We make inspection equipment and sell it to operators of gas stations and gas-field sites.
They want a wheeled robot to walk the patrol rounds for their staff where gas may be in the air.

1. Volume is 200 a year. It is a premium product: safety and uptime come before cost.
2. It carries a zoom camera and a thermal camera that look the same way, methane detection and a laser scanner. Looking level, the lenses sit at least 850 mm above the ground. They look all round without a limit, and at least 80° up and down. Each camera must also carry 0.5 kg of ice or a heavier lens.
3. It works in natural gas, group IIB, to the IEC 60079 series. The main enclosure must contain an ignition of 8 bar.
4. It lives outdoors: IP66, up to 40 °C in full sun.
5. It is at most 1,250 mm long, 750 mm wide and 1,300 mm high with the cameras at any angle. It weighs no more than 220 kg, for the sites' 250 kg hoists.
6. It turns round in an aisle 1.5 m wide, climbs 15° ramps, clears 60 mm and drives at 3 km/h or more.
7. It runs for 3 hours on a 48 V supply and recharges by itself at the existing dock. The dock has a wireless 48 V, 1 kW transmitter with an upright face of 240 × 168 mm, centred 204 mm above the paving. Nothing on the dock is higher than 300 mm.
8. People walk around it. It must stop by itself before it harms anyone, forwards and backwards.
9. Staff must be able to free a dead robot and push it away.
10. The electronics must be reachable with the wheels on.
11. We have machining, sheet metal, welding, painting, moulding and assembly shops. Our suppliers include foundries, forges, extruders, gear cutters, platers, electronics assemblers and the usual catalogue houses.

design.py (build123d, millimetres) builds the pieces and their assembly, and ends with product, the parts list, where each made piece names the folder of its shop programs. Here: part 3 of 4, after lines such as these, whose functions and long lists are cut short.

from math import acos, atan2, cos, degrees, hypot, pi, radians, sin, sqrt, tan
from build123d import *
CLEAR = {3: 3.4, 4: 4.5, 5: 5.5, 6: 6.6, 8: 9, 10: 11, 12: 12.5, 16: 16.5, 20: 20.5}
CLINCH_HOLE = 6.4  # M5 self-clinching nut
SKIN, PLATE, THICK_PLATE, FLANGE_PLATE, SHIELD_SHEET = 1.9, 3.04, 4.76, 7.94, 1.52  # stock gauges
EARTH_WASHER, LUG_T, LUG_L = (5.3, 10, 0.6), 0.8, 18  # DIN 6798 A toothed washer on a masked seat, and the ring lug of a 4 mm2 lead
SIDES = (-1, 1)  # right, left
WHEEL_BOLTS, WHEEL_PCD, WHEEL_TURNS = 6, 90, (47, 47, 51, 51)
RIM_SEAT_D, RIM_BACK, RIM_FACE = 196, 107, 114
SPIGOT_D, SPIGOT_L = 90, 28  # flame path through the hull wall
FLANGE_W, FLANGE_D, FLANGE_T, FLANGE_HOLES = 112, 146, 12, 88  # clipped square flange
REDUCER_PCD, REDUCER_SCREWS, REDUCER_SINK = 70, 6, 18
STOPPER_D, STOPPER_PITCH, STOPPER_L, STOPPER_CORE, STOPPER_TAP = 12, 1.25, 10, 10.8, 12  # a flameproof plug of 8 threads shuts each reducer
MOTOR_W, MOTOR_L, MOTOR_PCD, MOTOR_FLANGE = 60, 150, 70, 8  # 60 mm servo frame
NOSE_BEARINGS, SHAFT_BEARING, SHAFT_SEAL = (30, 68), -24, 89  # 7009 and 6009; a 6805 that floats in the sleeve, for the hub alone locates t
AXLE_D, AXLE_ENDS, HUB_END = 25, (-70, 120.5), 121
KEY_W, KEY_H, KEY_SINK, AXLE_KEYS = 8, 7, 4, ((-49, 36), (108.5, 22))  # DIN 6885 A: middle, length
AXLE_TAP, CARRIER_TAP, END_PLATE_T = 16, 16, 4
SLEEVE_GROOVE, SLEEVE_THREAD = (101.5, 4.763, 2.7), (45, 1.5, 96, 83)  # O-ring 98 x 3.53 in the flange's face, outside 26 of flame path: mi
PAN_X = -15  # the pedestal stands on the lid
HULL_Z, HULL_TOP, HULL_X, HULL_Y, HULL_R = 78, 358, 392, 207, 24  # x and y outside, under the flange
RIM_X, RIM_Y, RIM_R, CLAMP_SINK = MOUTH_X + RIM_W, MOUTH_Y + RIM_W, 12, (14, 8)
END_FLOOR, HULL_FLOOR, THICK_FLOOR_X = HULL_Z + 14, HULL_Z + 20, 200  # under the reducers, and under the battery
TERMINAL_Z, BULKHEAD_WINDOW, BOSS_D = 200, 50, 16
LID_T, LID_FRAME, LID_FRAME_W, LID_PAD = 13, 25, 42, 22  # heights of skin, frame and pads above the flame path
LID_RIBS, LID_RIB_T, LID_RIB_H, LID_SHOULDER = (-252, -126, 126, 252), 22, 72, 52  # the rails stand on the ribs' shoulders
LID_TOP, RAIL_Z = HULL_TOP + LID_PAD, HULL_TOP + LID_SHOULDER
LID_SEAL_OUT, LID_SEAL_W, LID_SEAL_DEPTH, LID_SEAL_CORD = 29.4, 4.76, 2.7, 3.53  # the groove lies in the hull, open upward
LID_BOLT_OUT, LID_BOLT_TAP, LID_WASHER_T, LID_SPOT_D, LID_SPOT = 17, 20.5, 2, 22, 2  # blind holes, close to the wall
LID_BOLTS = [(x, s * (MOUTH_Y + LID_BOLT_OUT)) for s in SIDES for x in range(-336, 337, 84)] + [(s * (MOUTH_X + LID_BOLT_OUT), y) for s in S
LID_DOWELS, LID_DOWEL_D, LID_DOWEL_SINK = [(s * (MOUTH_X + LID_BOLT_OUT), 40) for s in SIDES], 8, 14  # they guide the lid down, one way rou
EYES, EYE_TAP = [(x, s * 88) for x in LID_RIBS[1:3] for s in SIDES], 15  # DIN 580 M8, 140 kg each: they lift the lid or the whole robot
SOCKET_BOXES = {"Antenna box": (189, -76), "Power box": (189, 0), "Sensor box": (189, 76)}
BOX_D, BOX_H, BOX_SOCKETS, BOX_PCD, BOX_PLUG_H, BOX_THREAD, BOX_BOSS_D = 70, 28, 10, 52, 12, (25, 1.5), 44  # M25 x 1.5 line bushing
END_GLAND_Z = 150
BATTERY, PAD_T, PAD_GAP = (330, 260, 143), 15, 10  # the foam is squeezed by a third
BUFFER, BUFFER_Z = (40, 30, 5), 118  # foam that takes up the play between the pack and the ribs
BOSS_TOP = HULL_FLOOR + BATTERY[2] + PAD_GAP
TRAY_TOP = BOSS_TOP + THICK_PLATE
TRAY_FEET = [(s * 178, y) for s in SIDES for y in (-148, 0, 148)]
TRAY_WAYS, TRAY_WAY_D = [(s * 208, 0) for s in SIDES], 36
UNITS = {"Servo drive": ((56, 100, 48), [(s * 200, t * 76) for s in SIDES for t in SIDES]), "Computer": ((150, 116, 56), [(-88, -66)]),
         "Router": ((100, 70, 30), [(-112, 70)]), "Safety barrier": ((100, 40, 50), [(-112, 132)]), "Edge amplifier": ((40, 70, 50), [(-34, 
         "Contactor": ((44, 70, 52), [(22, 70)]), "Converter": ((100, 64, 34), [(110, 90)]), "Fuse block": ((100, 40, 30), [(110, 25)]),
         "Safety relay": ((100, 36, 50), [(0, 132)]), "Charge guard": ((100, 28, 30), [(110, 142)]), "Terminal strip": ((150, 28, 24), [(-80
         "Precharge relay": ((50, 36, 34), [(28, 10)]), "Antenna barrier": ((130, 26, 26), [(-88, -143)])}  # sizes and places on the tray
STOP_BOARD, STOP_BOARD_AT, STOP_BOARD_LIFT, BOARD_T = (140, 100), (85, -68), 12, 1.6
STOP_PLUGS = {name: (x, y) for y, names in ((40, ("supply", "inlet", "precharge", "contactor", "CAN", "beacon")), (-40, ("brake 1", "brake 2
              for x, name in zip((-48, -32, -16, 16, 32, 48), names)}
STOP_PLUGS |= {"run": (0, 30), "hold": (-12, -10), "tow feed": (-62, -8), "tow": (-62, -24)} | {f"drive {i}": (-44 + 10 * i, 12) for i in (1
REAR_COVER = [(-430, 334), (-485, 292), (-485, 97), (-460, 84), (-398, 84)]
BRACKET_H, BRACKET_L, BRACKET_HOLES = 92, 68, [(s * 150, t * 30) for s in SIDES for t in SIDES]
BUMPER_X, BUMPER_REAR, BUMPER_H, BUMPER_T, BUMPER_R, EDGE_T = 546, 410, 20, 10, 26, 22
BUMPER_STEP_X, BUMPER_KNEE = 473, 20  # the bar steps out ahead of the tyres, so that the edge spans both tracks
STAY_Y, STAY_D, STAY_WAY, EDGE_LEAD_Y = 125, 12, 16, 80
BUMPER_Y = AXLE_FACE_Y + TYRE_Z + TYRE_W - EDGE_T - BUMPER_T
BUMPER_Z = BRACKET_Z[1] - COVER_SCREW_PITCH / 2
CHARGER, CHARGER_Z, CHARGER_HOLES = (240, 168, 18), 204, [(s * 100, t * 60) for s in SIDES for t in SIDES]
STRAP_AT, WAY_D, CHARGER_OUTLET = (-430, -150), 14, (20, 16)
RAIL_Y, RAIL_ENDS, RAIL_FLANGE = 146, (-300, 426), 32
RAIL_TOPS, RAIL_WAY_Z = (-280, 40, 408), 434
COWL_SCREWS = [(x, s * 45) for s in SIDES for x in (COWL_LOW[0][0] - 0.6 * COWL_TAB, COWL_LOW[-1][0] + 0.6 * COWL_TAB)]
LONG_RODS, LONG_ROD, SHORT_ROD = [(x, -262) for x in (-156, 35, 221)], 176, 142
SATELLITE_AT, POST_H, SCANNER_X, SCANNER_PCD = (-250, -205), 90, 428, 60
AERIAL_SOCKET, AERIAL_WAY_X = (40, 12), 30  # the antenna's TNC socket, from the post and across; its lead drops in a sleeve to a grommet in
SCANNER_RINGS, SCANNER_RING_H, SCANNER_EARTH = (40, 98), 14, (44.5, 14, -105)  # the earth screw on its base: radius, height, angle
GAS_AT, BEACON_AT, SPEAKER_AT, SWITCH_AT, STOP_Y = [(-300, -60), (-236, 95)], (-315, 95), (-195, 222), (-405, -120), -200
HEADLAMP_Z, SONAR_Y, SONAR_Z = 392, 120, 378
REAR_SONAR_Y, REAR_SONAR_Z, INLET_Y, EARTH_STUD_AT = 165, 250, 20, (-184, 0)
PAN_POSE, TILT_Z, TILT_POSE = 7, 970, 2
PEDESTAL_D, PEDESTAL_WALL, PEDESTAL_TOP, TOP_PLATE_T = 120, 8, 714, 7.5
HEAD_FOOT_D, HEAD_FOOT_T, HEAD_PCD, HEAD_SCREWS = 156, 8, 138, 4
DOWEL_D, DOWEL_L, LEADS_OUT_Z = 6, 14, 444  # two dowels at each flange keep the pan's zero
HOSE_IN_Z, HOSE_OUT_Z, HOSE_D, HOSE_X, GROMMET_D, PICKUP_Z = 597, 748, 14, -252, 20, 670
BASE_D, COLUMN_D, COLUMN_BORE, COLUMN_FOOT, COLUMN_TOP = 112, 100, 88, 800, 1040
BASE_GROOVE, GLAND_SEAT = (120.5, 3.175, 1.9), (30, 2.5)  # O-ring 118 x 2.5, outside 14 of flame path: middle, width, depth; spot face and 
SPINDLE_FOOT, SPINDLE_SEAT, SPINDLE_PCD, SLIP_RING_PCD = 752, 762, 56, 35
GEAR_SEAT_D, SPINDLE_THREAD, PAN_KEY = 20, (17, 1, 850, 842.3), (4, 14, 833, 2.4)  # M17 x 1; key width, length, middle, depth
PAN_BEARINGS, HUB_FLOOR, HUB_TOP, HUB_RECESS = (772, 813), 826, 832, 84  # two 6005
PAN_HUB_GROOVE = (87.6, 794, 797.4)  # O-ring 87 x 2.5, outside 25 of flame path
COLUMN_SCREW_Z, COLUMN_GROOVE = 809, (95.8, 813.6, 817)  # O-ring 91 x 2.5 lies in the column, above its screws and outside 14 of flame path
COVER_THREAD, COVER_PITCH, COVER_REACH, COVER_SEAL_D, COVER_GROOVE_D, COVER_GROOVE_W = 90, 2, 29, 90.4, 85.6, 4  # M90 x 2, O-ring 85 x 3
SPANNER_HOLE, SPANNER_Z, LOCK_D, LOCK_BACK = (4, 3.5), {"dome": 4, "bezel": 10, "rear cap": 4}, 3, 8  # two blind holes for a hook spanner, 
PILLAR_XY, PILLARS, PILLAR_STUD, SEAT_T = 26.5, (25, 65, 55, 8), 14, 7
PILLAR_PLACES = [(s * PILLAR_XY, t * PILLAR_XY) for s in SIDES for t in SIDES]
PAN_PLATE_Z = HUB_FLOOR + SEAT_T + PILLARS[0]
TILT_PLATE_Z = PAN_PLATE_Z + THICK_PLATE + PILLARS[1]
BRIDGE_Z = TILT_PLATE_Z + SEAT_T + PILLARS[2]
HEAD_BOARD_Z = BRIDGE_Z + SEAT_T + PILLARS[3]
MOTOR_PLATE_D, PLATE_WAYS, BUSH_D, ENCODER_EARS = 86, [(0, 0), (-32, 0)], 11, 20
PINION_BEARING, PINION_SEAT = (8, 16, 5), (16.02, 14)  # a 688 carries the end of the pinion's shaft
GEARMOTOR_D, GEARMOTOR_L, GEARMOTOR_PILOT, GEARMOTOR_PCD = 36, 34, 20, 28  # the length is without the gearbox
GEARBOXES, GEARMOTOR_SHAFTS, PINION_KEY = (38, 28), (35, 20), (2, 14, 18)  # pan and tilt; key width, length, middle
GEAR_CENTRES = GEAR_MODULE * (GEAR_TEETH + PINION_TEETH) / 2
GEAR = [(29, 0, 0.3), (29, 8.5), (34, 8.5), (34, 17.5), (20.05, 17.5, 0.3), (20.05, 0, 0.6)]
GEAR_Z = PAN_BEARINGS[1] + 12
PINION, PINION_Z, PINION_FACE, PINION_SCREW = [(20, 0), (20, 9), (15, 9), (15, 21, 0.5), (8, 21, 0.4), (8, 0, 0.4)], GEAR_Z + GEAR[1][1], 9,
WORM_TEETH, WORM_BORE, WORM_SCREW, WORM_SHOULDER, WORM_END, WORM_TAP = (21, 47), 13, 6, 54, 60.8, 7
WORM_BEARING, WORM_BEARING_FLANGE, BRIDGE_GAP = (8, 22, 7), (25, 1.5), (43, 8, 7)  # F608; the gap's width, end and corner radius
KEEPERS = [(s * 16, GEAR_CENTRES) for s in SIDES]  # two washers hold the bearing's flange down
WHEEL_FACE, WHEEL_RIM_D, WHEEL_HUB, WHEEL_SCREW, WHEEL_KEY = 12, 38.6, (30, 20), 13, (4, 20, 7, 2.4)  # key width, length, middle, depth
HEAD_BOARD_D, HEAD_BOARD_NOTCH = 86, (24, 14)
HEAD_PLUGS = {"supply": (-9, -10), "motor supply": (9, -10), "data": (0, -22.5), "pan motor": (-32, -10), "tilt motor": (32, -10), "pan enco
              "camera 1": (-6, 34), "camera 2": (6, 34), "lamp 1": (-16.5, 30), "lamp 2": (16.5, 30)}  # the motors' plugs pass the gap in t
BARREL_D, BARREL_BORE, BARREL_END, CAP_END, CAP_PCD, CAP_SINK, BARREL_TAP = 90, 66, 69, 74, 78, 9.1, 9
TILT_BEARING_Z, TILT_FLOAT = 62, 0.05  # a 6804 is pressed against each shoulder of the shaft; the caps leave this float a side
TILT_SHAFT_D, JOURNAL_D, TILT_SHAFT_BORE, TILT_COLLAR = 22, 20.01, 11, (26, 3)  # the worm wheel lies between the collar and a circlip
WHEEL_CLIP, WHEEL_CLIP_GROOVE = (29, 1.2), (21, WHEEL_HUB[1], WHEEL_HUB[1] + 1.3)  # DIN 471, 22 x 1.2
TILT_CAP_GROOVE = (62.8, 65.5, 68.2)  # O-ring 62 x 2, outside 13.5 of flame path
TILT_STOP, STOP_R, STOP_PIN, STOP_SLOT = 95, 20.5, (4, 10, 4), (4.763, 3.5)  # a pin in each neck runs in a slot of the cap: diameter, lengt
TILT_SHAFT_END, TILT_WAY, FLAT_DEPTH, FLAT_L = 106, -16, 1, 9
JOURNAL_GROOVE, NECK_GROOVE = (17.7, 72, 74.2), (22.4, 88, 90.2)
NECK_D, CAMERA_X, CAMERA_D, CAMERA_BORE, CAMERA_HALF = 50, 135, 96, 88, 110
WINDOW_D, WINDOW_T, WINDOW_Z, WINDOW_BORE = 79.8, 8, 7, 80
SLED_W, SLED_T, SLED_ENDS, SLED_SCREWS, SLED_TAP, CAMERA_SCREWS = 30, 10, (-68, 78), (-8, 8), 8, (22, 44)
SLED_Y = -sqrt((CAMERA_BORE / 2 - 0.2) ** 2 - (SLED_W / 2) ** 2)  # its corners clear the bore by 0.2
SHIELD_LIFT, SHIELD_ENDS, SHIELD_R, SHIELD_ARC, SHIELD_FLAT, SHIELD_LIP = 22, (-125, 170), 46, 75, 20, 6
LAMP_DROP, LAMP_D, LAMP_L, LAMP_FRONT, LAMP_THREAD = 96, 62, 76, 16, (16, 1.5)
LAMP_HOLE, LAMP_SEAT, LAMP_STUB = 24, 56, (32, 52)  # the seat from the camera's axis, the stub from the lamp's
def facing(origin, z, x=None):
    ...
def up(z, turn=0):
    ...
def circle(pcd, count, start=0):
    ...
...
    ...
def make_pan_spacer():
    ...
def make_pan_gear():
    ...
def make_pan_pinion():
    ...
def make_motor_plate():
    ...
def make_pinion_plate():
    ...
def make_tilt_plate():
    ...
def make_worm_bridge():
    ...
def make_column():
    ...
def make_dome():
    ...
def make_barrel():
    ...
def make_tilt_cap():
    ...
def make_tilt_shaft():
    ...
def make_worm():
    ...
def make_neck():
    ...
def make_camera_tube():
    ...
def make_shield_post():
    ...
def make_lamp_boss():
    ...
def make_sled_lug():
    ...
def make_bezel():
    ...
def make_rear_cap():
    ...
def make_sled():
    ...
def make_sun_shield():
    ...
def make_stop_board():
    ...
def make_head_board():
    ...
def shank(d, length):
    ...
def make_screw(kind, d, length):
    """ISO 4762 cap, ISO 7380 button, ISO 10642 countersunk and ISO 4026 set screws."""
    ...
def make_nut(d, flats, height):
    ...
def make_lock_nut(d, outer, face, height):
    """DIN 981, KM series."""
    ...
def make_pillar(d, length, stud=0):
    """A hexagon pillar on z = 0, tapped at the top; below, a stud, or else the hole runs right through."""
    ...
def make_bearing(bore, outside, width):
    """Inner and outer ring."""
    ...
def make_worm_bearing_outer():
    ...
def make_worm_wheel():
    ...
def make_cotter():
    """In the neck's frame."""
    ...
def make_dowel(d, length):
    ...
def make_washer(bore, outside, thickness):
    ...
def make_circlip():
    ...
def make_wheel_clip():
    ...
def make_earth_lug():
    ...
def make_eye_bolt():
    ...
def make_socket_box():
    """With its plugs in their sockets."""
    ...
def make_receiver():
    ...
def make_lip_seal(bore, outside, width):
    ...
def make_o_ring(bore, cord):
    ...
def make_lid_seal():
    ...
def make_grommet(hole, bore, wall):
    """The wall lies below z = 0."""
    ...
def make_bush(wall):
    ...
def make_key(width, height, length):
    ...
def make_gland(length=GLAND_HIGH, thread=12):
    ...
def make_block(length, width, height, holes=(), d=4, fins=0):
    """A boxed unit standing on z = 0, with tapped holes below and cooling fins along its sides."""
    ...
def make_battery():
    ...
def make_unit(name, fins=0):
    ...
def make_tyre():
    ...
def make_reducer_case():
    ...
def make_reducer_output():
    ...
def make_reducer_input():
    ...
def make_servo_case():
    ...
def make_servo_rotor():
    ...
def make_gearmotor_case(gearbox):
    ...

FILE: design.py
def make_gearmotor_shaft(length, key=None):
    """With a key, or else a flat."""
    with BuildPart() as shaft:
        revolve(turned([(0, -13.9), (17, -13.9), (17, -8.1), (7.98, -8.1), (7.98, length, 0.5), (0, length)]), Axis.Z)
        if key:
            with Locations((2.8, 0, key[2])):
                add(make_key(key[0], key[0], key[1]))
        else:
            with Locations((3.5, 0, 5)):
                Box(2, 8, length, align=(Align.MIN, Align.CENTER, Align.MIN), mode=Mode.SUBTRACT)
    return shaft.part


def make_pan_encoder():
    """It rides on its own bearings; a spring tether only keeps it from turning."""
    with BuildPart() as case:
        revolve(band(20.06, 28, -7, -0.5), Axis.Z)
        with Locations(*spots(circle(2 * ENCODER_EARS - 6, 2), -0.5)):
            Box(8, 8, 0.4, align=TOP)
        with Locations(*circle(2 * ENCODER_EARS, 2)):
            Cylinder(3, 6, align=TOP)
            Hole(1.5)
    return case.part


def make_slip_ring():
    with BuildPart() as case:
        revolve(turned([(0, -28), (22, -28, 1), (22, -2.5), (44.5, -2.5), (44.5, 0), (8.1, 0), (8.1, -24), (0, -24)]), Axis.Z)
        with Locations(*circle(SLIP_RING_PCD, 3)):
            Hole(CLEAR[5] / 2, 3)
    return case.part


def make_camera(lens):
    floor = SLED_Y + SLED_T
    with BuildPart() as camera:
        with Locations((0, floor, 12)):
            Box(48, 24 - floor, SLED_ENDS[1] - 12, align=(Align.CENTER, Align.MIN, Align.MIN))
        revolve(turned([(0, 70), (lens, 70), (lens, CAMERA_HALF, 1), (lens - 6, CAMERA_HALF), (lens - 14, CAMERA_HALF - 4), (0, CAMERA_HALF - 3)]), Axis.Z)
        with Locations(*[radial(-floor, z, -90) for z in CAMERA_SCREWS]):
            Hole(1.5, 6)
    return camera.part


def make_lamp():
    with BuildPart() as lamp:
        revolve(turned([(0, LAMP_FRONT - LAMP_L), (LAMP_D, LAMP_FRONT - LAMP_L, -8), (LAMP_D, LAMP_FRONT, 2), (52, LAMP_FRONT), (52, LAMP_FRONT - 6), (0, LAMP_FRONT - 6)]), Axis.Z)
        with Locations(radial(LAMP_STUB[1], 0, 90)):
            Cylinder(LAMP_THREAD[0] / 2, LAMP_STUB[1] - 10, align=TOP)
    return lamp.part


def make_fitting(corners, d=16):
    """A panel fitting: its turned body above z = 0, on a threaded stub."""
    return make_turned(shank(d, 14) + corners + [(0, corners[-1][1])])


def make_rod(length):
    return make_fitting([(20, 0), (20, 18, 1), (17, 18), (15, length, -5)], 12)


def make_speaker():
    with BuildPart() as speaker:
        add(make_fitting([(30, 0), (30, 14)]))
        with Locations(facing((0, 0, 44), (0, 1, 0))):
            add(make_turned([(0, -30), (50, -30, -8), (66, 22), (66, 30), (56, 30), (20, 5), (0, 5)]))
            Cylinder(10, 20)
        Cylinder(10, 30, align=BOTTOM)
    return speaker.part


def make_scanner_base():
    with BuildPart() as base:
        revolve(turned([(0, 0), (90, 0), (90, 40, 1), (0, 40)]), Axis.Z)
        with Locations((-58, 0, 0)):
            Box(46, 56, 66, align=BOTTOM)  # terminal box
        with Locations((-43, 0, 0)):
            Box(22, 44, 118, align=BOTTOM)  # spine
        revolve(band(0, 76, 40, 118), Axis.Z, mode=Mode.SUBTRACT)
        with Locations(*circle(SCANNER_PCD, 4, 45)):
            Hole(2.5, 12)
        with Locations(radial(*SCANNER_EARTH)):
            Cylinder(6, 2, align=BOTTOM, mode=Mode.SUBTRACT)
            Hole(2.5, 10)
    return base.part


def make_satellite_antenna():
    with BuildPart() as antenna:
        revolve(turned([(15.875, 0), (44, 0), (64, 12), (128, 18, -2), (128, 28, -4), (70, 58, -50), (0, 62), (0, 20), (15.875, 20)]), Axis.Z)
        with Locations((AERIAL_SOCKET[0], 0)):
            Cylinder(AERIAL_SOCKET[1] / 2, 16, align=BOTTOM)
    return antenna.part


def make_pickup():
    with BuildPart() as pickup:
        add(make_fitting([(18, 0), (18, 10)], 8))
        with Locations(facing((0, 0, 17), (1, 0, 0))):
            add(make_turned([(0, -31), (26, -31, 3), (26, 31, 3), (0, 31)]))
    return pickup.part


def make_safety_edge():
    x, y, r, end = BUMPER_X + BUMPER_T, BUMPER_Y + BUMPER_T, BUMPER_R + BUMPER_T, BUMPER_STEP_X + BUMPER_KNEE
    with BuildPart() as edge:
        with BuildLine() as path:
            FilletPolyline((end, -y), (x, -y), (x, y), (end, y), radius=r)
        with BuildSketch(Plane.YZ.offset(end)) as profile:
            with Locations((-y, 0)):
                Rectangle(EDGE_T, BUMPER_H, align=(Align.MAX, Align.CENTER))
            fillet(profile.vertices().group_by(Axis.X)[0], 9)
        sweep(path=path.wire())
    return edge.part


def make_strap():
    drop = REAR_COVER[-1][1] - SKIN - 1.05  # its tail lies on the floor
    with BuildPart() as strap:
        with BuildSketch(Plane.XZ):
            with BuildLine():
                FilletPolyline((-12, 1), (14, 1), (30, drop - 18), (62, drop), (86, drop), radius=8)
                offset(amount=1)
            make_face()
        extrude(amount=12, both=True)
        Hole(CLEAR[5] / 2, 4)
    return strap.part


if __name__ == "__main__":
    cap, button, sunk, grub = [lambda d, length, kind=kind: make_screw(kind, d, length) for kind in ("ISO4762", "ISO7380", "ISO10642", "ISO4026")]

    def copies(piece, places, within=(Location(),)):
        return [outer * place * piece for outer in within for place in places]

    b6805, b6009, b6005, b6804 = make_bearing(25, 37, 7), make_bearing(45, 75, 16), make_bearing(25, 47, 12), make_bearing(20, 32, 7)
    b688, f608 = make_bearing(*PINION_BEARING), make_bearing(*WORM_BEARING)
    clinch = make_turned([(CLINCH_HOLE, -0.9), (CLINCH_HOLE, 0), (8.7, 0), (8.7, 2), (5, 2), (5, -0.9)])
    m5x10, m6x12 = button(5, 10), cap(6, 12)
    both = lambda places: places[-1] + places[1]
    on_tray = lambda name: [TRAY * p for p in spots(UNITS[name][1])]
    covers = [PAN * up(COLUMN_TOP), *BEZELS, *REAR_CAPS]
    locks = [PAN * COLUMN_LOCK * up(COVER_THREAD / 2 + LOCK_D - COLUMN_D / 2), *[camera * p for camera in CAMERAS for p in TUBE_LOCKS]]
    boxes = dict(zip(SOCKET_BOXES, spots(SOCKET_BOXES.values(), LID_TOP)))
    cowl_seats = [on_deck(*p) * up(SKIN) for p in COWL_SCREWS]
    bonded = {"Cover screw": REAR_SCREWS + FRONT_SCREWS, "Bumper screw": BUMPER_SCREWS, "Panel screw": both(RED_SCREWS), "Cowl screw": cowl_seats}  # each has a captive toothed washer
    on_washer, on_lug = [up(EARTH_WASHER[2])], up(EARTH_WASHER[2] + LUG_T)
    assembly = Compound(children=[
        Location() * make_hull(),  # Hull-1
        up(HULL_TOP) * make_lid(),  # Lid-1
        up(HULL_TOP - LID_SEAL_DEPTH / 2) * make_lid_seal(),  # Lid seal-1
        *copies(make_dowel(LID_DOWEL_D, 24), spots(LID_DOWELS, HULL_TOP - LID_DOWEL_SINK)),  # Lid dowel
        *copies(make_washer(10.5, 20, LID_WASHER_T), spots(LID_BOLTS, HULL_TOP + LID_FRAME)),  # Lid washer
        *copies(cap(10, 45), spots(LID_BOLTS, HULL_TOP + LID_FRAME + LID_WASHER_T)),  # Lid screw
        *copies(make_eye_bolt(), spots(EYES, HULL_TOP + LID_RIB_H)),  # Eye bolt
        boxes["Antenna box"] * make_socket_box(),  # Antenna box-1
        boxes["Power box"] * make_socket_box(),  # Power box-1
        boxes["Sensor box"] * make_socket_box(),  # Sensor box-1
        *copies(make_gland(), GLANDS),  # Gland
        *copies(make_axle_sleeve(), AXLES),  # Axle sleeve
        *copies(make_o_ring(98, 3.53), [up(SLEEVE_GROOVE[2] / 2)], AXLES),  # Sleeve seal
        *copies(cap(8, 25), spots(FLANGE_SCREWS, FLANGE_T), AXLES),  # Sleeve screw
        *copies(make_lip_seal(28, 35, 5), [up(SHAFT_SEAL)], AXLES),  # Shaft seal
        *copies(make_axle_shaft(), WHEELS),  # Axle shaft
        *copies(b6805[0], [up(SHAFT_BEARING)], AXLES),  # Shaft bearing inner
        *copies(b6805[1], [up(SHAFT_BEARING)], AXLES),  # Shaft bearing outer
        *copies(make_key(KEY_W, KEY_H, AXLE_KEYS[0][1]), [Location((AXLE_D / 2 - KEY_SINK, 0, AXLE_KEYS[0][0]))], WHEELS),  # Reducer key
        *copies(make_key(KEY_W, KEY_H, AXLE_KEYS[1][1]), [Location((AXLE_D / 2 - KEY_SINK, 0, AXLE_KEYS[1][0]))], WHEELS),  # Hub key
        *copies(make_reducer_case(), REDUCERS),  # Reducer case
        *copies(make_reducer_output(), [up(-SPIGOT_L)], WHEELS),  # Reducer output
        *copies(make_reducer_input(), MOTORS),  # Reducer input
        *copies(cap(6, 35), spots(circle(REDUCER_PCD, REDUCER_SCREWS), FLANGE_T - REDUCER_SINK), AXLES),  # Reducer screw
        *copies(grub(STOPPER_D, STOPPER_L), spots(circle(REDUCER_PCD, REDUCER_SCREWS), FLANGE_T), AXLES),  # Stopping plug
        *copies(make_servo_case(), MOTORS),  # Servo motor
        *copies(make_servo_rotor(), MOTORS),  # Servo rotor
        *copies(cap(5, 16), spots(circle(MOTOR_PCD, 4, 45), MOTOR_FLANGE), MOTORS),  # Motor screw
        *copies(make_wheel_carrier(), WHEELS),  # Wheel carrier
        *copies(make_lip_seal(55, 75, 8), [up(19)], AXLES),  # Carrier seal
        *copies(b6009[0], [up(NOSE_BEARINGS[0])], AXLES),  # Thrust bearing inner
        *copies(b6009[1], [up(NOSE_BEARINGS[0])], AXLES),  # Thrust bearing outer
        *copies(make_bearing_spacer(), AXLES),  # Bearing spacer
        *copies(b6009[0], [up(NOSE_BEARINGS[1])], AXLES),  # Wheel bearing inner
        *copies(b6009[1], [up(NOSE_BEARINGS[1])], AXLES),  # Wheel bearing outer
        *copies(make_lock_nut(45, 65, 56, 10), [up(NOSE_BEARINGS[1] + 16)], AXLES),  # Sleeve nut
        *copies(make_drive_hub(), WHEELS),  # Drive hub
        *copies(make_end_plate(), [up(HUB_END)], WHEELS),  # End plate
        *copies(button(8, 16), [up(HUB_END + END_PLATE_T)], WHEELS),  # End screw
        *copies(make_rim(), WHEELS),  # Rim
        *copies(make_tyre(), WHEELS),  # Tyre
        *copies(button(8, 25), spots(circle(WHEEL_PCD, WHEEL_BOLTS), RIM_FACE), WHEELS),  # Wheel screw
        up(HULL_FLOOR) * make_battery(),  # Battery-1
        *copies(make_block(*BUFFER), BUFFERS),  # Battery buffer
        *copies(make_block(300, 24, PAD_T), spots([(0, -85), (0, 75)], BOSS_TOP - PAD_T)),  # Battery pad
        TRAY * make_tray(),  # Tray-1
        *copies(m6x12, spots(TRAY_FEET, TRAY_TOP)),  # Tray screw
        *copies(make_grommet(TRAY_WAY_D, 32, THICK_PLATE), spots(TRAY_WAYS, TRAY_TOP)),  # Tray grommet
        *copies(make_unit("Servo drive", 5), on_tray("Servo drive")),  # Servo drive
        *copies(make_unit("Computer", 16), on_tray("Computer")),  # Computer
        *copies(make_unit("Router"), on_tray("Router")),  # Router
        *copies(make_unit("Safety barrier"), on_tray("Safety barrier")),  # Safety barrier
        *copies(make_unit("Contactor"), on_tray("Contactor")),  # Contactor
        *copies(make_unit("Converter", 10), on_tray("Converter")),  # Converter
        *copies(make_unit("Fuse block"), on_tray("Fuse block")),  # Fuse block
        *copies(make_unit("Edge amplifier"), on_tray("Edge amplifier")),  # Edge amplifier
        *copies(make_unit("Safety relay"), on_tray("Safety relay")),  # Safety relay
        *copies(make_unit("Charge guard"), on_tray("Charge guard")),  # Charge guard
        *copies(make_unit("Terminal strip"), on_tray("Terminal strip")),  # Terminal strip
        *copies(make_unit("Precharge relay"), on_tray("Precharge relay")),  # Precharge relay
        *copies(make_unit("Antenna barrier"), on_tray("Antenna barrier")),  # Antenna barrier
        *copies(button(4, 10), [under(p, THICK_PLATE) for p in spots(TRAY_HOLES, TRAY_TOP)]),  # Unit screw
        *copies(make_pillar(3, STOP_BOARD_LIFT), spots(STOP_PILLARS, TRAY_TOP)),  # Board pillar
        Location((*STOP_BOARD_AT, TRAY_TOP + STOP_BOARD_LIFT)) * make_stop_board(),  # Stop board-1
        *copies(button(3, 8), [under(p, THICK_PLATE) for p in spots(STOP_PILLARS, TRAY_TOP)] + spots(STOP_PILLARS, TRAY_TOP + STOP_BOARD_LIFT + BOARD_T)),  # Board screw
        *copies(make_end_bracket(), BRACKETS),  # End bracket
        *copies(clinch, [under(p, PLATE) for p in BRACKET_NUTS], BRACKETS),  # Bracket nut
        *copies(m6x12, spots(BRACKET_HOLES, PLATE), BRACKETS),  # Bracket screw
        Location() * make_rear_cover(),  # Rear cover-1
        Location() * make_front_cover(),  # Front cover-1
        FRONT_WAY * make_grommet(WAY_D, 9, SKIN),  # Cover grommet-1
        *copies(m5x10, on_washer, bonded["Cover screw"]),  # Cover screw

        CHARGER_AT * make_receiver(),  # Charging receiver-1
        *copies(m5x10, [under(CHARGER_AT * p, SKIN) for p in spots(CHARGER_HOLES)]),  # Receiver screw
        STRAP * make_strap(),  # Earthing strap-1
        under(STRAP, SKIN) * clinch,  # Strap nut-1
        STRAP * up(2) * m5x10,  # Strap screw-1
        Location() * make_bumper_bar(),  # Bumper bar-1
        *copies(make_bumper_stay(), STAYS),  # Bumper stay
        up(BUMPER_Z) * make_safety_edge(),  # Safety edge-1
        *copies(button(5, 20), on_washer, bonded["Bumper screw"]),  # Bumper screw
        Location() * make_right_rail(),  # Right rail-1
        Location() * make_left_rail(),  # Left rail-1
        *copies(clinch, [under(p, SKIN + PLATE) for p in both(RAIL_SCREWS)]),  # Rail nut
        *copies(m6x12, spots(both(RAIL_FOOT_HOLES), RAIL_Z + PLATE)),  # Rail screw
        *copies(make_grommet(GROMMET_D, HOSE_D, PLATE), RAIL_WAYS.values()),  # Rail grommet
        Location() * make_deck(),  # Deck-1
        Location() * make_right_skin(),  # Right skin-1
        Location() * make_left_skin(),  # Left skin-1
        Location() * make_nose(),  # Nose-1
        Location() * make_spoiler(),  # Spoiler-1
        *copies(m5x10, both(RAIL_SCREWS)),  # Deck screw
        Location() * make_right_panel(),  # Right panel-1
        Location() * make_left_panel(),  # Left panel-1
        *copies(make_turned([(0, 0), (4, 0), (4, 10, 0.4), (0, 10)]), both(STUDS)),  # Panel stud
        *copies(make_nut(4, 7, 3.2), [p * up(2 * SKIN) for p in both(STUDS)]),  # Panel nut
        *copies(make_sill(), [up(0, 180), up(0)]),  # Sill
        *copies(clinch, [under(p, SKIN + PLATE) for p in both(RED_SCREWS)]),  # Sill nut
        *copies(button(6, 12), [under(p, PLATE) for p in spots(SILL_HOLES, HULL_Z)]),  # Sill screw
        *copies(m5x10, on_washer, bonded["Panel screw"]),  # Panel screw
        on_deck(0, 0) * make_right_cowl(),  # Right cowl-1
        on_deck(0, 0) * make_left_cowl(),  # Left cowl-1
        on_deck(0, 0) * make_right_crest(),  # Right crest-1
        on_deck(0, 0) * make_left_crest(),  # Left crest-1
        *copies(clinch, [under(on_deck(*p), SKIN) for p in COWL_SCREWS]),  # Cowl nut
        *copies(m5x10, on_washer, bonded["Cowl screw"]),  # Cowl screw
        *copies(make_washer(*EARTH_WASHER), [p for seats in bonded.values() for p in seats] + EARTH_POINTS),  # Toothed washer
        *copies(make_earth_lug(), on_washer, EARTH_POINTS),  # Earth lug
        EARTH_POINTS[0] * up(-SKIN) * make_turned([(0, 0), (5, 0), (5, 10, 0.5), (0, 10)]),  # Earth stud-1
        EARTH_POINTS[0] * on_lug * make_nut(5, 8, 4.7),  # Earth nut-1
        EARTH_POINTS[1] * on_lug * m5x10,  # Earth screw-1
        *copies(make_rod(LONG_ROD), RODS[:3]),  # Long antenna
        *copies(make_rod(SHORT_ROD), SHORT_RODS),  # Short antenna
        *copies(make_nut(12, 18, 6), [under(p, SKIN) for p in RODS]),  # Antenna nut
        DECK_FITTINGS[0] * make_antenna_post(),  # Antenna post-1
        DECK_FITTINGS[0] * up(POST_H) * make_satellite_antenna(),  # Satellite antenna-1
        AERIAL_WAY * make_grommet(WAY_D, 9, SKIN),  # Cover grommet-2
        *copies(make_fitting([(30, 0), (30, 12), (40, 12), (40, 62), (32, 66), (32, 86, 3)]), DECK_FITTINGS[1:3]),  # Gas detector
        DECK_FITTINGS[3] * make_fitting([(50, 0), (50, 66), (56, 66), (56, 74)]),  # Beacon-1
        DECK_FITTINGS[3] * make_turned([(0, 74), (48, 74), (46, 112, -14), (0, 112)]),  # Beacon lens-1
        DECK_FITTINGS[4] * make_speaker(),  # Loudspeaker-1
        SWITCH * make_fitting([(32, 0), (32, 10), (20, 14), (20, 24), (28, 26), (26, 38), (10, 40), (8, 52, 2)]),  # Main switch-1
        STOP * make_fitting([(38, 0), (38, 5), (22, 7), (22, 16), (40, 16), (40, 28, -7)]),  # Stop button-1
        INLET * make_fitting([(30, 0), (30, 4), (26, 4), (26, 6), (30, 6), (30, 16, 2)]),  # Tow inlet-1
        *copies(make_fitting([(56, 0), (54, 9, -4)]), HEADLAMPS),  # Headlamp
        *copies(make_fitting([(26, 0), (26, 4, 1)]), SONARS + REAR_SONARS),  # Ultrasonic sensor
        *copies(make_nut(16, 24, 8), [under(p, SKIN) for p in DECK_FITTINGS + HEADLAMPS + SONARS + REAR_SONARS]),  # Fitting nut
        SCANNER * make_scanner_base(),  # Scanner base-1
        SCANNER * make_turned([(0, 40), (73, 40), (73, 118), (0, 118)]),  # Scanner window-1
        *copies(make_washer(73, 76, SCANNER_RING_H), [up(z) for z in SCANNER_RINGS], [SCANNER]),  # Scanner ring
        SCANNER * radial(*SCANNER_EARTH) * button(5, 8),  # Scanner earth screw-1
        SCANNER * make_turned([(0, 118), (94, 118, 1), (94, 137, 2), (0, 137)]),  # Scanner cap-1
        *copies(m5x10, [under(SCANNER * p, SKIN) for p in spots(circle(SCANNER_PCD, 4, 45))]),  # Scanner screw
        PEDESTAL * up(LID_TOP) * make_pedestal_foot(),  # Pedestal foot-1
        PEDESTAL * up(LID_TOP + FLANGE_PLATE) * make_pedestal_tube(),  # Pedestal tube-1
        PEDESTAL * up(PEDESTAL_TOP - TOP_PLATE_T) * make_pedestal_top(),  # Pedestal top-1
        *copies(cap(8, 20), spots(FOOT_HOLES, LID_TOP + FLANGE_PLATE), [PEDESTAL]),  # Pedestal screw
        *copies(make_dowel(DOWEL_D, DOWEL_L), spots(FOOT_DOWELS, LID_TOP - DOWEL_L / 2) + spots(HEAD_DOWELS, PEDESTAL_TOP - DOWEL_L / 2), [PEDESTAL]),  # Pedestal dowel
        *copies(make_grommet(GROMMET_D, HOSE_D, PEDESTAL_WALL + 1.5), PEDESTAL_WAYS, [PEDESTAL]),  # Grommet
        PEDESTAL * radial(PEDESTAL_D / 2, PICKUP_Z, 180) * make_pickup(),  # Sound pickup-1
        PEDESTAL * make_pan_base(),  # Pan base-1
        PEDESTAL * up(PEDESTAL_TOP - BASE_GROOVE[2] / 2) * make_o_ring(118, 2.5),  # Base seal-1
        *copies(button(6, 16), spots(circle(HEAD_PCD, HEAD_SCREWS, 45), PEDESTAL_TOP + HEAD_FOOT_T), [PEDESTAL]),  # Head screw
        PEDESTAL * radial(BASE_D / 2 - GLAND_SEAT[1], HOSE_OUT_Z, 180) * make_gland(100 + GLAND_SEAT[1], 9),  # Head gland-1
        PEDESTAL * make_pan_spindle(),  # Pan spindle-1
        *copies(cap(5, 16), [p * FLIP for p in spots(circle(SPINDLE_PCD, 4, 45), SPINDLE_FOOT)], [PEDESTAL]),  # Spindle screw
        PEDESTAL * up(SPINDLE_FOOT) * make_slip_ring(),  # Slip ring-1
        PEDESTAL * up(SPINDLE_FOOT) * make_turned([(0, -23.9), (8, -23.9), (8, 9, 0.5), (0, 9)]),  # Slip ring rotor-1
        *copies(m5x10, [p * FLIP for p in spots(circle(SLIP_RING_PCD, 3), SPINDLE_FOOT - 2.5)], [PEDESTAL]),  # Slip ring screw
        *copies(b6005[0], [up(z) for z in PAN_BEARINGS], [PEDESTAL]),  # Pan bearing inner
        *copies(b6005[1], [up(z) for z in PAN_BEARINGS], [PEDESTAL]),  # Pan bearing outer
        PEDESTAL * make_pan_spacer(),  # Pan spacer-1
        PAN * make_pan_hub(),  # Pan hub-1
        PAN * up(sum(PAN_HUB_GROOVE[1:]) / 2) * make_o_ring(87, 2.5),  # Pan seal-1
        PAN * up(sum(COLUMN_GROOVE[1:]) / 2) * make_o_ring(91, 2.5),  # Column seal-1
        PEDESTAL * Location((GEAR_SEAT_D / 2 - PAN_KEY[3], 0, PAN_KEY[2])) * make_key(PAN_KEY[0], PAN_KEY[0], PAN_KEY[1]),  # Pan key-1
        PAN * up(HUB_FLOOR) * make_pinion_plate(),  # Pinion plate-1
        PAN * Location((0, -GEAR_CENTRES, HUB_FLOOR + SEAT_T - PINION_BEARING[2])) * b688[0],  # Pinion bearing inner-1
        PAN * Location((0, -GEAR_CENTRES, HUB_FLOOR + SEAT_T - PINION_BEARING[2])) * b688[1],  # Pinion bearing outer-1
        PEDESTAL * up(GEAR_Z) * make_pan_gear(),  # Pan gear-1
        PEDESTAL * up(GEAR_Z + GEAR[3][1]) * make_lock_nut(17, 28, 24, 5),  # Spindle nut-1
        PAN * up(PAN_PLATE_Z) * make_pan_encoder(),  # Pan encoder-1
        PEDESTAL * up(PAN_PLATE_Z) * make_turned([(20, -7), (20, -0.5), (14.04, -0.5), (14.04, -7, 0.3)]),  # Pan encoder ring-1
        *copies(cap(3, 10), spots(circle(2 * ENCODER_EARS, 2), PAN_PLATE_Z + THICK_PLATE), [PAN]),  # Encoder screw
        *copies(make_pillar(4, PILLARS[0], PILLAR_STUD), spots(PILLAR_PLACES, HUB_FLOOR + SEAT_T), [PAN]),  # Short pillar
        *copies(make_pillar(4, PILLARS[1], PILLAR_STUD), spots(PILLAR_PLACES, PAN_PLATE_Z + THICK_PLATE), [PAN]),  # Long pillar
        *copies(make_pillar(4, PILLARS[2], PILLAR_STUD), spots(PILLAR_PLACES, TILT_PLATE_Z + SEAT_T), [PAN]),  # Bridge pillar
        *copies(make_pillar(4, PILLARS[3], PILLAR_STUD), spots(PILLAR_PLACES, BRIDGE_Z + SEAT_T), [PAN]),  # Top pillar
        PAN * up(PAN_PLATE_Z) * make_motor_plate(),  # Motor plate-1
        PAN * up(TILT_PLATE_Z) * make_tilt_plate(),  # Tilt plate-1
        *copies(make_bush(THICK_PLATE), spots(PLATE_WAYS, PAN_PLATE_Z + THICK_PLATE), [PAN]),  # Plate bush
        PAN_MOTOR * make_gearmotor_case(GEARBOXES[0]),  # Pan gearmotor-1
        PAN_MOTOR * up(0, -PINION_TURN) * make_gearmotor_shaft(GEARMOTOR_SHAFTS[0], PINION_KEY),  # Pan gearmotor shaft-1
        TILT_MOTOR * make_gearmotor_case(GEARBOXES[1]),  # Tilt gearmotor-1
        TILT_MOTOR * up(0, WORM_TURN) * make_gearmotor_shaft(GEARMOTOR_SHAFTS[1]),  # Tilt gearmotor shaft-1
        *copies(button(3, 10), spots(circle(GEARMOTOR_PCD, 4, 45), THICK_PLATE), [PAN_MOTOR]),  # Gearmotor screw
        *copies(button(3, 12), spots(TILT_MOTOR_HOLES, TILT_PLATE_Z + SEAT_T), [PAN]),  # Tilt motor screw
        PINION_AT * make_pan_pinion(),  # Pan pinion-1
        PINION_AT * radial(3.99 + 3, PINION_SCREW, 180) * grub(3, 3),  # Pinion screw-1
        WORM_AT * make_worm(),  # Worm-1
        WORM_AT * radial(3.5 + 5, WORM_SCREW, 0) * grub(4, 5),  # Worm screw-1
        PAN * up(BRIDGE_Z) * make_worm_bridge(),  # Worm bridge-1
        WORM_AT * up(WORM_SHOULDER) * f608[0],  # Worm bearing inner-1
        WORM_AT * up(WORM_SHOULDER) * make_worm_bearing_outer(),  # Worm bearing outer-1
        *copies(make_washer(4.3, 12, 1), [WORM_AT * up(WORM_SHOULDER + WORM_BEARING[2]), *[PAN * p for p in spots(KEEPERS, BRIDGE_Z + SEAT_T)]]),  # Worm washer
        WORM_AT * up(WORM_SHOULDER + WORM_BEARING[2] + 1) * button(4, 6),  # Worm end screw-1
        *copies(button(4, 8), spots(KEEPERS, BRIDGE_Z + SEAT_T + 1), [PAN]),  # Keeper screw
        PAN * make_column(),  # Column-1
        *copies(sunk(5, 16), [p * up(-0.1) for p in COLUMN_SCREWS], [PAN]),  # Column screw
        *copies(make_barrel(), BARRELS),  # Barrel
        *copies(make_tilt_cap(), BARRELS),  # Tilt cap
        *copies(make_o_ring(62, 2), [up(TILT_CAP_GROOVE[1] + 1.35)], BARRELS),  # Cap seal
        *copies(sunk(4, 12), spots(circle(CAP_PCD, 4, 45), CAP_END - 0.07), BARRELS),  # Cap screw
        *copies(b6804[0], [up(TILT_BEARING_Z)], BARRELS),  # Tilt bearing inner
        *copies(b6804[1], [up(TILT_BEARING_Z)], BARRELS),  # Tilt bearing outer
        *copies(make_lip_seal(25, 32, 4), [up(CAP_END - 4)], BARRELS),  # Tilt seal
        BARRELS[1] * make_turned([(37, 27), (37, 42), (30.04, 42, 0.3), (30.04, 36), (27.4, 36), (27.4, 27)]),  # Tilt encoder-1
        BARRELS[1] * make_turned([(27, 27), (27, 35), (TILT_SHAFT_D + 0.04, 35, 0.3), (TILT_SHAFT_D + 0.04, 27, 0.3)]),  # Tilt encoder ring-1
        NECKS[1] * make_tilt_shaft(),  # Tilt shaft-1
        NECKS[1] * radial(TILT_SHAFT_D / 2, TILT_WAY, 0) * make_bush((TILT_SHAFT_D - TILT_SHAFT_BORE) / 2),  # Shaft bush-1
        NECKS[1] * make_worm_wheel(),  # Worm wheel-1
        NECKS[1] * up(WHEEL_CLIP_GROOVE[1]) * make_wheel_clip(),  # Wheel clip-1
        NECKS[1] * up(0, 90) * Location((TILT_SHAFT_D / 2 - WHEEL_KEY[3], 0, WHEEL_KEY[2])) * make_key(WHEEL_KEY[0], WHEEL_KEY[0], WHEEL_KEY[1]),  # Wheel key-1
        NECKS[1] * radial(TILT_SHAFT_D / 2 - FLAT_DEPTH + 6, WHEEL_SCREW, 0) * grub(5, 6),  # Wheel set screw-1
        PAN * up(HEAD_BOARD_Z) * make_head_board(),  # Head board-1
        *copies(button(4, 6), spots(PILLAR_PLACES, HEAD_BOARD_Z + BOARD_T), [PAN]),  # Head board screw
        covers[0] * make_dome(),  # Dome-1
        *copies(make_o_ring(85, 3), [up(-COVER_GROOVE_W / 2)], covers),  # Cover seal
        *copies(grub(LOCK_D, LOCK_D), locks),  # Locking screw
        *copies(make_neck(), COTTERED),  # Neck
        *copies(make_o_ring(17, 1.5), [up(sum(JOURNAL_GROOVE[1:]) / 2)], NECKS),  # Journal seal
        *copies(make_o_ring(20, 1.5), [up(sum(NECK_GROOVE[1:]) / 2)], NECKS),  # Neck seal
        *copies(make_dowel(*STOP_PIN[:2]), [STOP_PIN_AT * up(STOP_PIN[2] - STOP_PIN[1])], COTTERED),  # Stop pin
        *copies(make_cotter(), COTTERED),  # Cotter
        *copies(make_washer(6.4, 12, 1.6), [COTTER_AT], COTTERED),  # Cotter washer
        *copies(make_nut(6, 10, 5.2), [COTTER_AT * up(1.6)], COTTERED),  # Cotter nut
        *copies(make_camera_tube(), CAMERA_TUBES),  # Camera tube
        *copies(make_bezel(), BEZELS),  # Bezel
        *copies(make_turned([(0, 0), (WINDOW_D, 0, 0.5), (WINDOW_D, WINDOW_T, 0.5), (0, WINDOW_T)]), [up(WINDOW_Z)], BEZELS[:1]),  # Glass window
        *copies(make_turned([(0, 0), (WINDOW_D, 0, 0.5), (WINDOW_D, WINDOW_T, 0.5), (0, WINDOW_T)]), [up(WINDOW_Z)], BEZELS[1:]),  # Germanium window
        *copies(make_circlip(), [up(WINDOW_Z)], BEZELS),  # Window clip
        *copies(make_rear_cap(), REAR_CAPS),  # Rear cap
        *copies(make_sled(), [Location((0, SLED_Y, 0))], CAMERAS),  # Sled
        *copies(make_bush(SLED_T), [radial(SLED_Y + SLED_T, 0, 90)], CAMERAS),  # Sled bush
        *copies(make_sled_lug(), [up(SLED_ENDS[0])], CAMERAS),  # Sled lug
        *copies(button(4, 10), [under(p, THICK_PLATE) for p in spots(LUG_HOLES, SLED_ENDS[0])], CAMERAS),  # Sled screw
        CAMERAS[0] * make_camera(44),  # Zoom camera-1
        CAMERAS[1] * make_camera(38),  # Thermal camera-1
        *copies(button(3, 14), [radial(-SLED_Y, z, -90) for z in CAMERA_SCREWS], CAMERAS),  # Camera screw
        *copies(make_lamp_boss(), [radial(0, 0, -90)], CAMERAS),  # Lamp boss
        *copies(make_nut(16, 24, 8), [radial(LAMP_SEAT, 0, -90)], CAMERAS),  # Lamp nut
        *copies(make_lamp(), LAMPS),  # Lamp
        *copies(make_turned([(0, -6), (52, -6), (52, -1), (0, -1)]), [up(LAMP_FRONT)], LAMPS),  # Lamp glass
        *copies(make_shield_post(), TUBE_TOPS, CAMERAS),  # Shield post
        *copies(make_sun_shield(), [facing((0, CAMERA_D / 2 + SHIELD_LIFT, 0), (0, 1, 0), (-1, 0, 0))], CAMERAS),  # Sun shield
        *copies(button(5, 8), [p * up(SHIELD_LIFT + SHIELD_SHEET) for p in TUBE_TOPS], CAMERAS),  # Shield screw
    ])

    def each(name, last, first=1):
        return [f"{name}-{i}" for i in range(first, last + 1)]

    def of(name, i, per):
        """The copies of the i-th unit that has `per` of them."""
        return each(name, i * per, i * per - per + 1)

    def at(place, x=0, y=0, z=0):
        return [round(v, 3) for v in (place * Location((x, y, z))).position]

    def way(place, x=0, y=0, z=1):
        return [round(v, 6) for v in (place * Location((x, y, z))).position - place.position]

    def put(names, direction=(0, 0, 1), travel=40):
        return {"put": [names] if isinstance(names, str) else names, "from": list(direction), "travel": travel}

    def singly(names, places, travel=30):
        """Screws and nuts, each along its own axis; those that share a direction go in one step."""
        steps = {}
        for name, place in zip(names, places):
            steps.setdefault(tuple(round(v, 4) + 0.0 for v in way(place)), []).append(name)
        return [put(group, direction, travel) for direction, group in steps.items()]

    def from_below(names, places):
        """Nuts inside the shell: up its middle, across, and onto their stubs."""
        return [{"put": [name], "path": [[16 * v for v in way(place, z=-1)], [-0.2 * place.position.X, -0.3 * place.position.Y, -12], [0, 0, -260]]} for name, place in zip(names, places)]

    def group(name, steps, direction=(0, 0, 1), travel=100, path=None):
        return [{"group": name, "steps": steps}, {"put": ["@" + name], "path": path} if path else put("@" + name, direction, travel)]

    def with_washers(name, travel=30):
        """Screws whose toothed washers are captive on them."""
        first = sum(len(bonded[other]) for other in list(bonded)[:list(bonded).index(name)])
        return [step for i, seat in enumerate(bonded[name], 1) for step in
                group(f"{name} {i}", [put(f"{name}-{i}"), put(f"Toothed washer-{first + i}", way(seat, z=-1))], way(seat), travel)]

    def rings(name, i):
        return [f"{name} inner-{i}", f"{name} outer-{i}"]

    def cable(d, points, body="chassis", finish="black rubber", radius=None):
        """Straight runs joined by bends; `body` is one name, or one for each point."""
        points, bodies = [Vector(*p) for p in points], [body] * len(points) if isinstance(body, str) else body
        runs = [(b - a).normalized() for a, b in zip(points, points[1:])]
        through = [(bodies[0], points[0], runs[0])]
        for name, corner, before, after in zip(bodies[1:], points[1:], runs, runs[1:]):
            reach = (radius or 3.1 * d) * tan(acos(min(before.dot(after), 1)) / 2)
            through += [(name, corner - before * reach, before), (name, corner + after * reach, after)]
        through.append((bodies[-1], points[-1], runs[-1]))
        through = [p for p, q in zip(through, through[1:]) if (p[1] - q[1]).length > 1] + through[-1:]
        return {"d": d, "finish": finish, "through": [[name, [round(v, 2) for v in p], [round(v, 4) for v in u]] for name, p, u in through]}

    def socket(name, dx=0, dy=0, i=0):
        size, places = UNITS[name]
        return places[i][0] + dx, places[i][1] + dy, TRAY_TOP + size[2]

    def plug(name):
        return STOP_BOARD_AT[0] + STOP_PLUGS[name][0], STOP_BOARD_AT[1] + STOP_PLUGS[name][1], TRAY_TOP + STOP_BOARD_LIFT + BOARD_T

    def over(a, b, z):
        return [a, (*a[:2], z), (*b[:2], z), b]

    def to_box(route, box, i, d=3, level=RAIL_WAY_Z, radius=None):
        """From a fitting, under the deck, into one plug of a socket box; intrinsically safe leads are blue."""
        x, y = [b + o for b, o in zip(SOCKET_BOXES[box], circle(BOX_PCD, BOX_SOCKETS)[i])]
        return cable(d, [*route, (x, y, level), (x, y, LID_TOP + BOX_H + BOX_PLUG_H)], finish="blue rubber" if box == "Sensor box" else "black rubber", radius=radius)

    def outboard(route, lane):
        """Along the outside of a rail and in through its grommet."""
        (x, y, _), (dx, dz) = route[-1], circle(7.6, 6)[lane]
        s, x1, z = 1 if y > 0 else -1, SOCKET_BOXES["Power box"][0] + dx, RAIL_WAY_Z + dz
        return [*route, (x, y, z), *[(x + 40, s * 190, z), (x1, s * 190, z)] * (x < x1 - 80), *[(x1, s * 210, z)] * (x >= x1 - 80), (x1, s * (RAIL_Y - 16), z)]

    def inboard(route, y):
        """Forward between the pedestal and the lifting eyes."""
        x0, y0, _ = route[-1]
        return [*route, (x0, y0, RAIL_WAY_Z), (-170, y, RAIL_WAY_Z), (140, y, RAIL_WAY_Z)]

    def harness(box, loop, end, finish="black rubber"):
        """From a box's bushing round a loop that lets the lid rise by 300 before the harness is unplugged."""
        start = (*SOCKET_BOXES[box], HULL_TOP)
        return cable(8, [start, *[(x, y, 332) for x, y in (start[:2], *loop, end[:2])], end], finish=finish)

    stub = lambda place, more=0: at(place, z=-14 - more)
    wheel_names = ["rear right", "rear left", "front right", "front left"]
    units = list(enumerate(wheel_names, 1))

    # Rails: 48 V from the LiFePO4 pack (40 Ah, 60 A fuse) through the contactor and the fuse block (25 A a drive); 24 V, 10 A from the converter,
    #   which hangs before the contactor and has its own fuses; 5 V on each board, 12 V for the cameras on the head board.
    #   The precharge relay bridges the contactor with 22 ohm (2.4 A, 0.09 s into 4 mF); the stop board closes the contactor once the drives report the pack's voltage, within 1 V.
    #   The receiver charges the pack through the charge guard, whose diode and 25 A fuse leave the outside lead dead off the dock. The main switch wakes the pack's management board.
    # Earth: the shell has a stud and a lead to the lid; cowls, covers, panels and bumper have toothed washers on masked seats; one way of the slip ring bonds the head.
    #   The strap drains it all to the floor.
    # Safety relay, two channels an input: stop button, safety edge (through the edge amplifier) and rear ultrasonic sensors (through the safety barrier).
    #   Each stops all four wheels, whichever way they turn. Its outputs are separate and pulse-tested, and share no lead with a steady 24 V:
    #   RUN (contactor and precharge coils) and HOLD (brakes), each read back by the stop board; two torque-off channels straight to each drive; the head motors.
    #   It watches the contactor's mirror contact. After the button the main switch rearms it; after edge or sensors it rearms once they are clear.
    #   If they stay tripped, the operator's reset mutes them for 2 s, in which the robot backs off at 0.05 m/s.
    # Wheel motors: servo drive, by motor and encoder cable; commands by CAN. The drives' logic has 24 V from the stop board, so they stay booted.
    # Wheel brakes, 24 V 0.3 A: one output each on the stop board, opened once its drive holds torque.
    # Towing: the main switch at "tow" drops the safety relay, and closes feed and return of all four brakes past the board's controller; the stop button's third contact lies in that feed.
    #   It draws on the converter or, if pack, converter or board are dead, on a hand-held flameproof 24 V battery at the tow inlet, which a diode leaves dead otherwise.
    # Ahead, scanner and ultrasonic sensors slow the robot to 0.2 m/s within 1 m of anything, and to 0.1 m/s within 0.3 m: it then stops in 6 mm, inside the edge's stroke of 10.
    # Astern, and at the bumper's corners in a turn on the spot, it goes at 0.1 m/s at most, and the rear sensors stop it within 0.15 m of anything. They are muted only over the last 0.15 m
    #   onto the dock, at 0.05 m/s, with the drives limited to 8 N m each (230 N).
    # Gas detectors, sound pickup and ultrasonic sensors: sensor box, safety barrier, computer. Antennas: antenna box, antenna barrier, router.
    # Power box and terminal strip: headlamps and beacon from the stop board, scanner and loudspeaker (24 V from the converter, signals from the computer), stop button, main switch, tow inlet, head.
    # Head: 24 V, 1.5 A for board, cameras and lamps, 24 V, 2 A for the motors (two slip ring ways a pole each), RS-485 and video.
    #   The head board drives both gearmotors (1 A peak), reads both encoders, commands both cameras by RS-485 and switches each lamp.
    way_x = TRAY_WAYS[1][0]
    strip_at = lambda dx: socket("Terminal strip", dx)
    cables = [cable(8, [(BATTERY[0] / 2, y, TERMINAL_Z), *over((way_x, y, TERMINAL_Z), end, z)], finish=colour)
              for y, end, z, colour in ((6, socket("Contactor", 0, 22), 336, "red rubber"), (-6, socket("Fuse block", 10, -10), 324, "black rubber"))]
    cables += [cable(8, over(socket("Contactor", 0, -22), socket("Fuse block", -36, 0), 336), finish="red rubber"),
               cable(5, over(socket("Contactor", 12, 14), socket("Converter", -20, 10), 326), finish="red rubber"),
               cable(3, over(socket("Contactor", 12, 26), socket("Precharge relay", -16, 8), 322), finish="red rubber"),
               cable(3, over(socket("Precharge relay", 16, -8), socket("Contactor", 12, -12), 322), finish="red rubber"),
               cable(5, over(socket("Fuse block", 0, 12), socket("Converter", 0, 10), 308)),
               cable(8, [at(CHARGER_AT, y=END_GLAND_Z - CHARGER_Z, z=-CHARGER_OUTLET[1]), *over((-way_x - 6, 0, END_GLAND_Z), socket("Charge guard", -30, 0), 322)]),
               cable(6, [(BATTERY[0] / 2, 0, TERMINAL_Z - 14), *over((way_x - 10, 0, TERMINAL_Z - 14), socket("Charge guard", 30, 0), 320)], finish="red rubber"),
               cable(3, [(-BATTERY[0] / 2, 0, TERMINAL_Z), *over((4 - way_x, 0, TERMINAL_Z), strip_at(-48), 300)]),
               cable(6, [(BUMPER_X + BUMPER_T, EDGE_LEAD_Y, BUMPER_Z), (470, EDGE_LEAD_Y, BUMPER_Z), (470, 0, END_GLAND_Z), *over((way_x + 12, 0, END_GLAND_Z), socket("Edge amplifier", 0, 14), 326)], finish="blue rubber")]
    cables += [cable(d, over(a, b, z)) for d, a, b, z in (
        (3, plug("contactor"), socket("Contactor", -12, 0), 320), (4, socket("Converter", 20, -20), plug("supply"), 312), (4, plug("CAN"), socket("Computer", 60, 20), 326),
        (4, socket("Converter", -36, -20), socket("Computer", 60, 40), 330), (4, socket("Converter", -36, 20), socket("Router", 36, 24), 328),
        (4, socket("Router", 36, -24), socket("Computer", 12, 44), 326), (4, socket("Safety barrier", 30, 0), socket("Computer", 40, 44), 326),
        (3, socket("Converter", -28, 24), socket("Safety barrier", 20, 10), 320), (3, socket("Converter", -28, -8), socket("Edge amplifier", 8, -10), 318),
        (3, socket("Edge amplifier", -6, -20), socket("Safety relay", -36, -8), 318), (4, socket("Converter", -10, 24), socket("Safety relay", 30, 0), 322),
        (3, socket("Safety relay", 16, -8), plug("run"), 322), (3, socket("Safety relay", 8, -8), plug("hold"), 326), (3, plug("precharge"), socket("Precharge relay", -16, -8), 312),
        (3, socket("Safety barrier", 42, 8), socket("Safety relay", -42, 8), 318), (3, socket("Safety relay", -12, -8), socket("Computer", 26, 48), 324),
        (6, socket("Antenna barrier", 30, 0), socket("Router", -20, 0), 338), (3, socket("Contactor", -12, 24), socket("Safety relay", 0, 8), 320),
        (5, strip_at(0), socket("Safety relay", -24, 0), 324), (4, strip_at(60), socket("Converter", 20, 20), 322), (4, strip_at(-24), socket("Router", 0, -20), 302),
        (4, strip_at(-36), socket("Computer", -30, 0), 326), (3, strip_at(12), plug("beacon"), 322), (3, strip_at(24), plug("lamp 1"), 320),
        (3, strip_at(36), plug("lamp 2"), 318), (3, strip_at(48), plug("tow"), 316), (3, strip_at(54), plug("tow feed"), 324), (3, strip_at(68), plug("inlet"), 308))]
    for i, motor in enumerate(MOTORS):
        x, y, _ = motor.position
        s, t = (1 if x > 0 else -1), (1 if y > 0 else -1)
        cables += [cable(7, [(s * 228, y, at(motor, z=MOTOR_L - 38)[2]), (x - s * 40, y, at(motor, z=MOTOR_L - 38)[2])], finish="orange rubber"),
                   cable(5, [socket("Servo drive", s * 16, 2 * t, i), (s * 216, y, at(motor, z=MOTOR_L - 11)[2]), (x - s * 40, y, at(motor, z=MOTOR_L - 11)[2])], finish="green rubber"),
                   cable(4, [*over(plug(f"brake {i + 1}"), (s * 236, t * 12, 326), 326)[:-1], (x, t * 12, 326), (x, y - t * 26, 326)]),
                   cable(7, over(socket("Fuse block", s * 18 - 4, t * 8), socket("Servo drive", -s * 8, t * 14, i), 328), finish="red rubber"),
                   cable(4, over(socket("Computer", s * 30, t * 14 - 14), socket("Servo drive", -s * 8, t * 36, i), 332), finish="purple rubber"),
                   cable(4, over(plug(f"drive {i + 1}"), socket("Servo drive", -s * 8, -t * 26, i), 322), finish="grey rubber"),
                   cable(4, over(socket("Safety relay", s * (20 + 6 * t) + 14, 12), socket("Servo drive", -s * 8, -t * 12, i), 340), finish="yellow rubber")]
    cables += [harness("Antenna box", [(-200, -76), (-200, -143)], socket("Antenna barrier", -30)), harness("Power box", [(120, -130), (-140, -130)], strip_at(-60)),
               harness("Sensor box", [(-215, 76), (-215, 132)], socket("Safety barrier", -24), "blue rubber")]
    tail_rods = [[stub(place), (*list(place.position)[:2], 402), (place.position.X + 70, place.position.Y, 402)] for place in RODS[4:]]
    aerials = [*[[stub(place)] for place in RODS[:3]], [at(AERIAL_WAY, z=-SKIN - 2)], tail_rods[0], [stub(RODS[3])], tail_rods[1]]
    cables += [to_box(outboard(route, lane), "Antenna box", i) for route, lane, i in zip(aerials, (0, 1, 2, 3, 4, 0, 1), (0, 9, 8, 7, 6, 1, 2))]
    cables.append(cable(8, [*[at(DECK_FITTINGS[0], AERIAL_SOCKET[0], 0, z) for z in (POST_H, 60)], at(AERIAL_WAY, z=25), at(AERIAL_WAY, z=-SKIN - 2)]))
    cables += [to_box(outboard([stub(STOP), stub(STOP, 24)], 5), "Power box", 8), to_box(outboard([stub(DECK_FITTINGS[4])], 3), "Power box", 2),
               to_box(inboard([stub(DECK_FITTINGS[3])], 65), "Power box", 4), to_box(inboard([stub(SWITCH), (*SWITCH_AT, 402), (-320, -100, 402)], -72), "Power box", 6),
               to_box(inboard([stub(INLET), stub(INLET, 14), (-305, INLET_Y, 412), (-285, INLET_Y, 412)], -75.5), "Power box", 7),
               to_box([at(SCANNER), (at(SCANNER)[0], 0, RAIL_WAY_Z)], "Power box", 0, 4),
               to_box(inboard([stub(DECK_FITTINGS[1])], -65), "Sensor box", 7), to_box(inboard([stub(DECK_FITTINGS[2])], 72), "Sensor box", 4)]
    for s, lamp, sonar, rear, i in zip(SIDES, HEADLAMPS, SONARS, REAR_SONARS, (6, 3)):
        cables += [to_box([stub(lamp), stub(lamp, 50), (440, s * 90, lamp.position.Z), (440, s * 90, RAIL_WAY_Z)], "Power box", s),
                   to_box([stub(sonar), (470, s * SONAR_Y, SONAR_Z), (470, s * SONAR_Y, RAIL_WAY_Z)], "Sensor box", s),
                   to_box(inboard([stub(rear), *[(-RIM_X - 11, s * REAR_SONAR_Y, z) for z in (REAR_SONAR_Z, 402)], (-330, s * 36, 402)], s * 68.5), "Sensor box", i)]
    shell_lug, lid_lug = [[at(place * on_washer[0], LUG_L + reach, 0, 3) for reach in (0, 20)] for place in EARTH_POINTS]
    cables.append(cable(4, [*shell_lug, (-150, 36, 490), (-150, 56, 462), *lid_lug[::-1]], finish="#9bbf2a rubber"))
    hose_r, hose_in, hose_out = (HOSE_OUT_Z - HOSE_IN_Z) / 2 - 1, (PAN_X - PEDESTAL_D / 2 + 20, 0, HOSE_IN_Z), (PAN_X - BASE_D / 2 - 100, 0, HOSE_OUT_Z)
    cables += [cable(HOSE_D, [hose_in, (HOSE_X, 0, HOSE_IN_Z), (HOSE_X, 0, HOSE_OUT_Z), hose_out], radius=hose_r),
               to_box([hose_in, (PAN_X, 0, HOSE_IN_Z), (PAN_X, 0, LEADS_OUT_Z - 2)], "Power box", 5, 7, LEADS_OUT_Z - 2),
               cable(7, [hose_out, (PAN_X - 38, 0, HOSE_OUT_Z), (PAN_X - 22, 0, HOSE_OUT_Z - 10), (PAN_X - 10.6, 0, HOSE_OUT_Z - 10)]),
               to_box([(PAN_X - PEDESTAL_D / 2 + 14, 0, PICKUP_Z), (PAN_X - 25, 0, PICKUP_Z), (PAN_X - 25, 24, 560), (PAN_X + 20, 0, 490), (PAN_X + 20, 0, LEADS_OUT_Z + 4),
                       (100, 0, LEADS_OUT_Z + 4)], "Sensor box", 5, level=RAIL_WAY_Z + 4)]

    def to_board(route, lane, name):
        """Up through the head board's notch and down into a socket."""
        notch, top = (lane * 3, 7.5 - HEAD_BOARD_D / 2), HEAD_BOARD_Z + BOARD_T
        return cable(2.5, [at(PAN, *p) for p in [*route, *over((*notch, TILT_Z - 4), (*HEAD_PLUGS[name], top), top + 28)]], "pan")

    above, motor_end = TILT_PLATE_Z + SEAT_T + 4, PAN_PLATE_Z + THICK_PLATE + GEARBOXES[0] + GEARMOTOR_L
    cables += [to_board([(2.6 * lane, 0, SPINDLE_FOOT + 9), (2.6 * lane, 0, above)], lane, name) for lane, name in ((-1, "supply"), (0, "data"), (1, "motor supply"))]
    cables += [to_board([(-6, -30, motor_end), (-6, -30, above + 8)], -2, "pan motor"),
               to_board([(13.8, 14.2, 880), (17, -1, 880), (17, -1, above)], 2, "tilt motor"),
               to_board([(-ENCODER_EARS - 3, 0, PAN_PLATE_Z - 5), (*PLATE_WAYS[1], PAN_PLATE_Z - 5), (*PLATE_WAYS[1], 885), (-17, -1, 910), (-17, -1, above)], -3, "pan encoder"),
               to_board([(27, -12, TILT_Z - 12)], 3, "tilt encoder")]
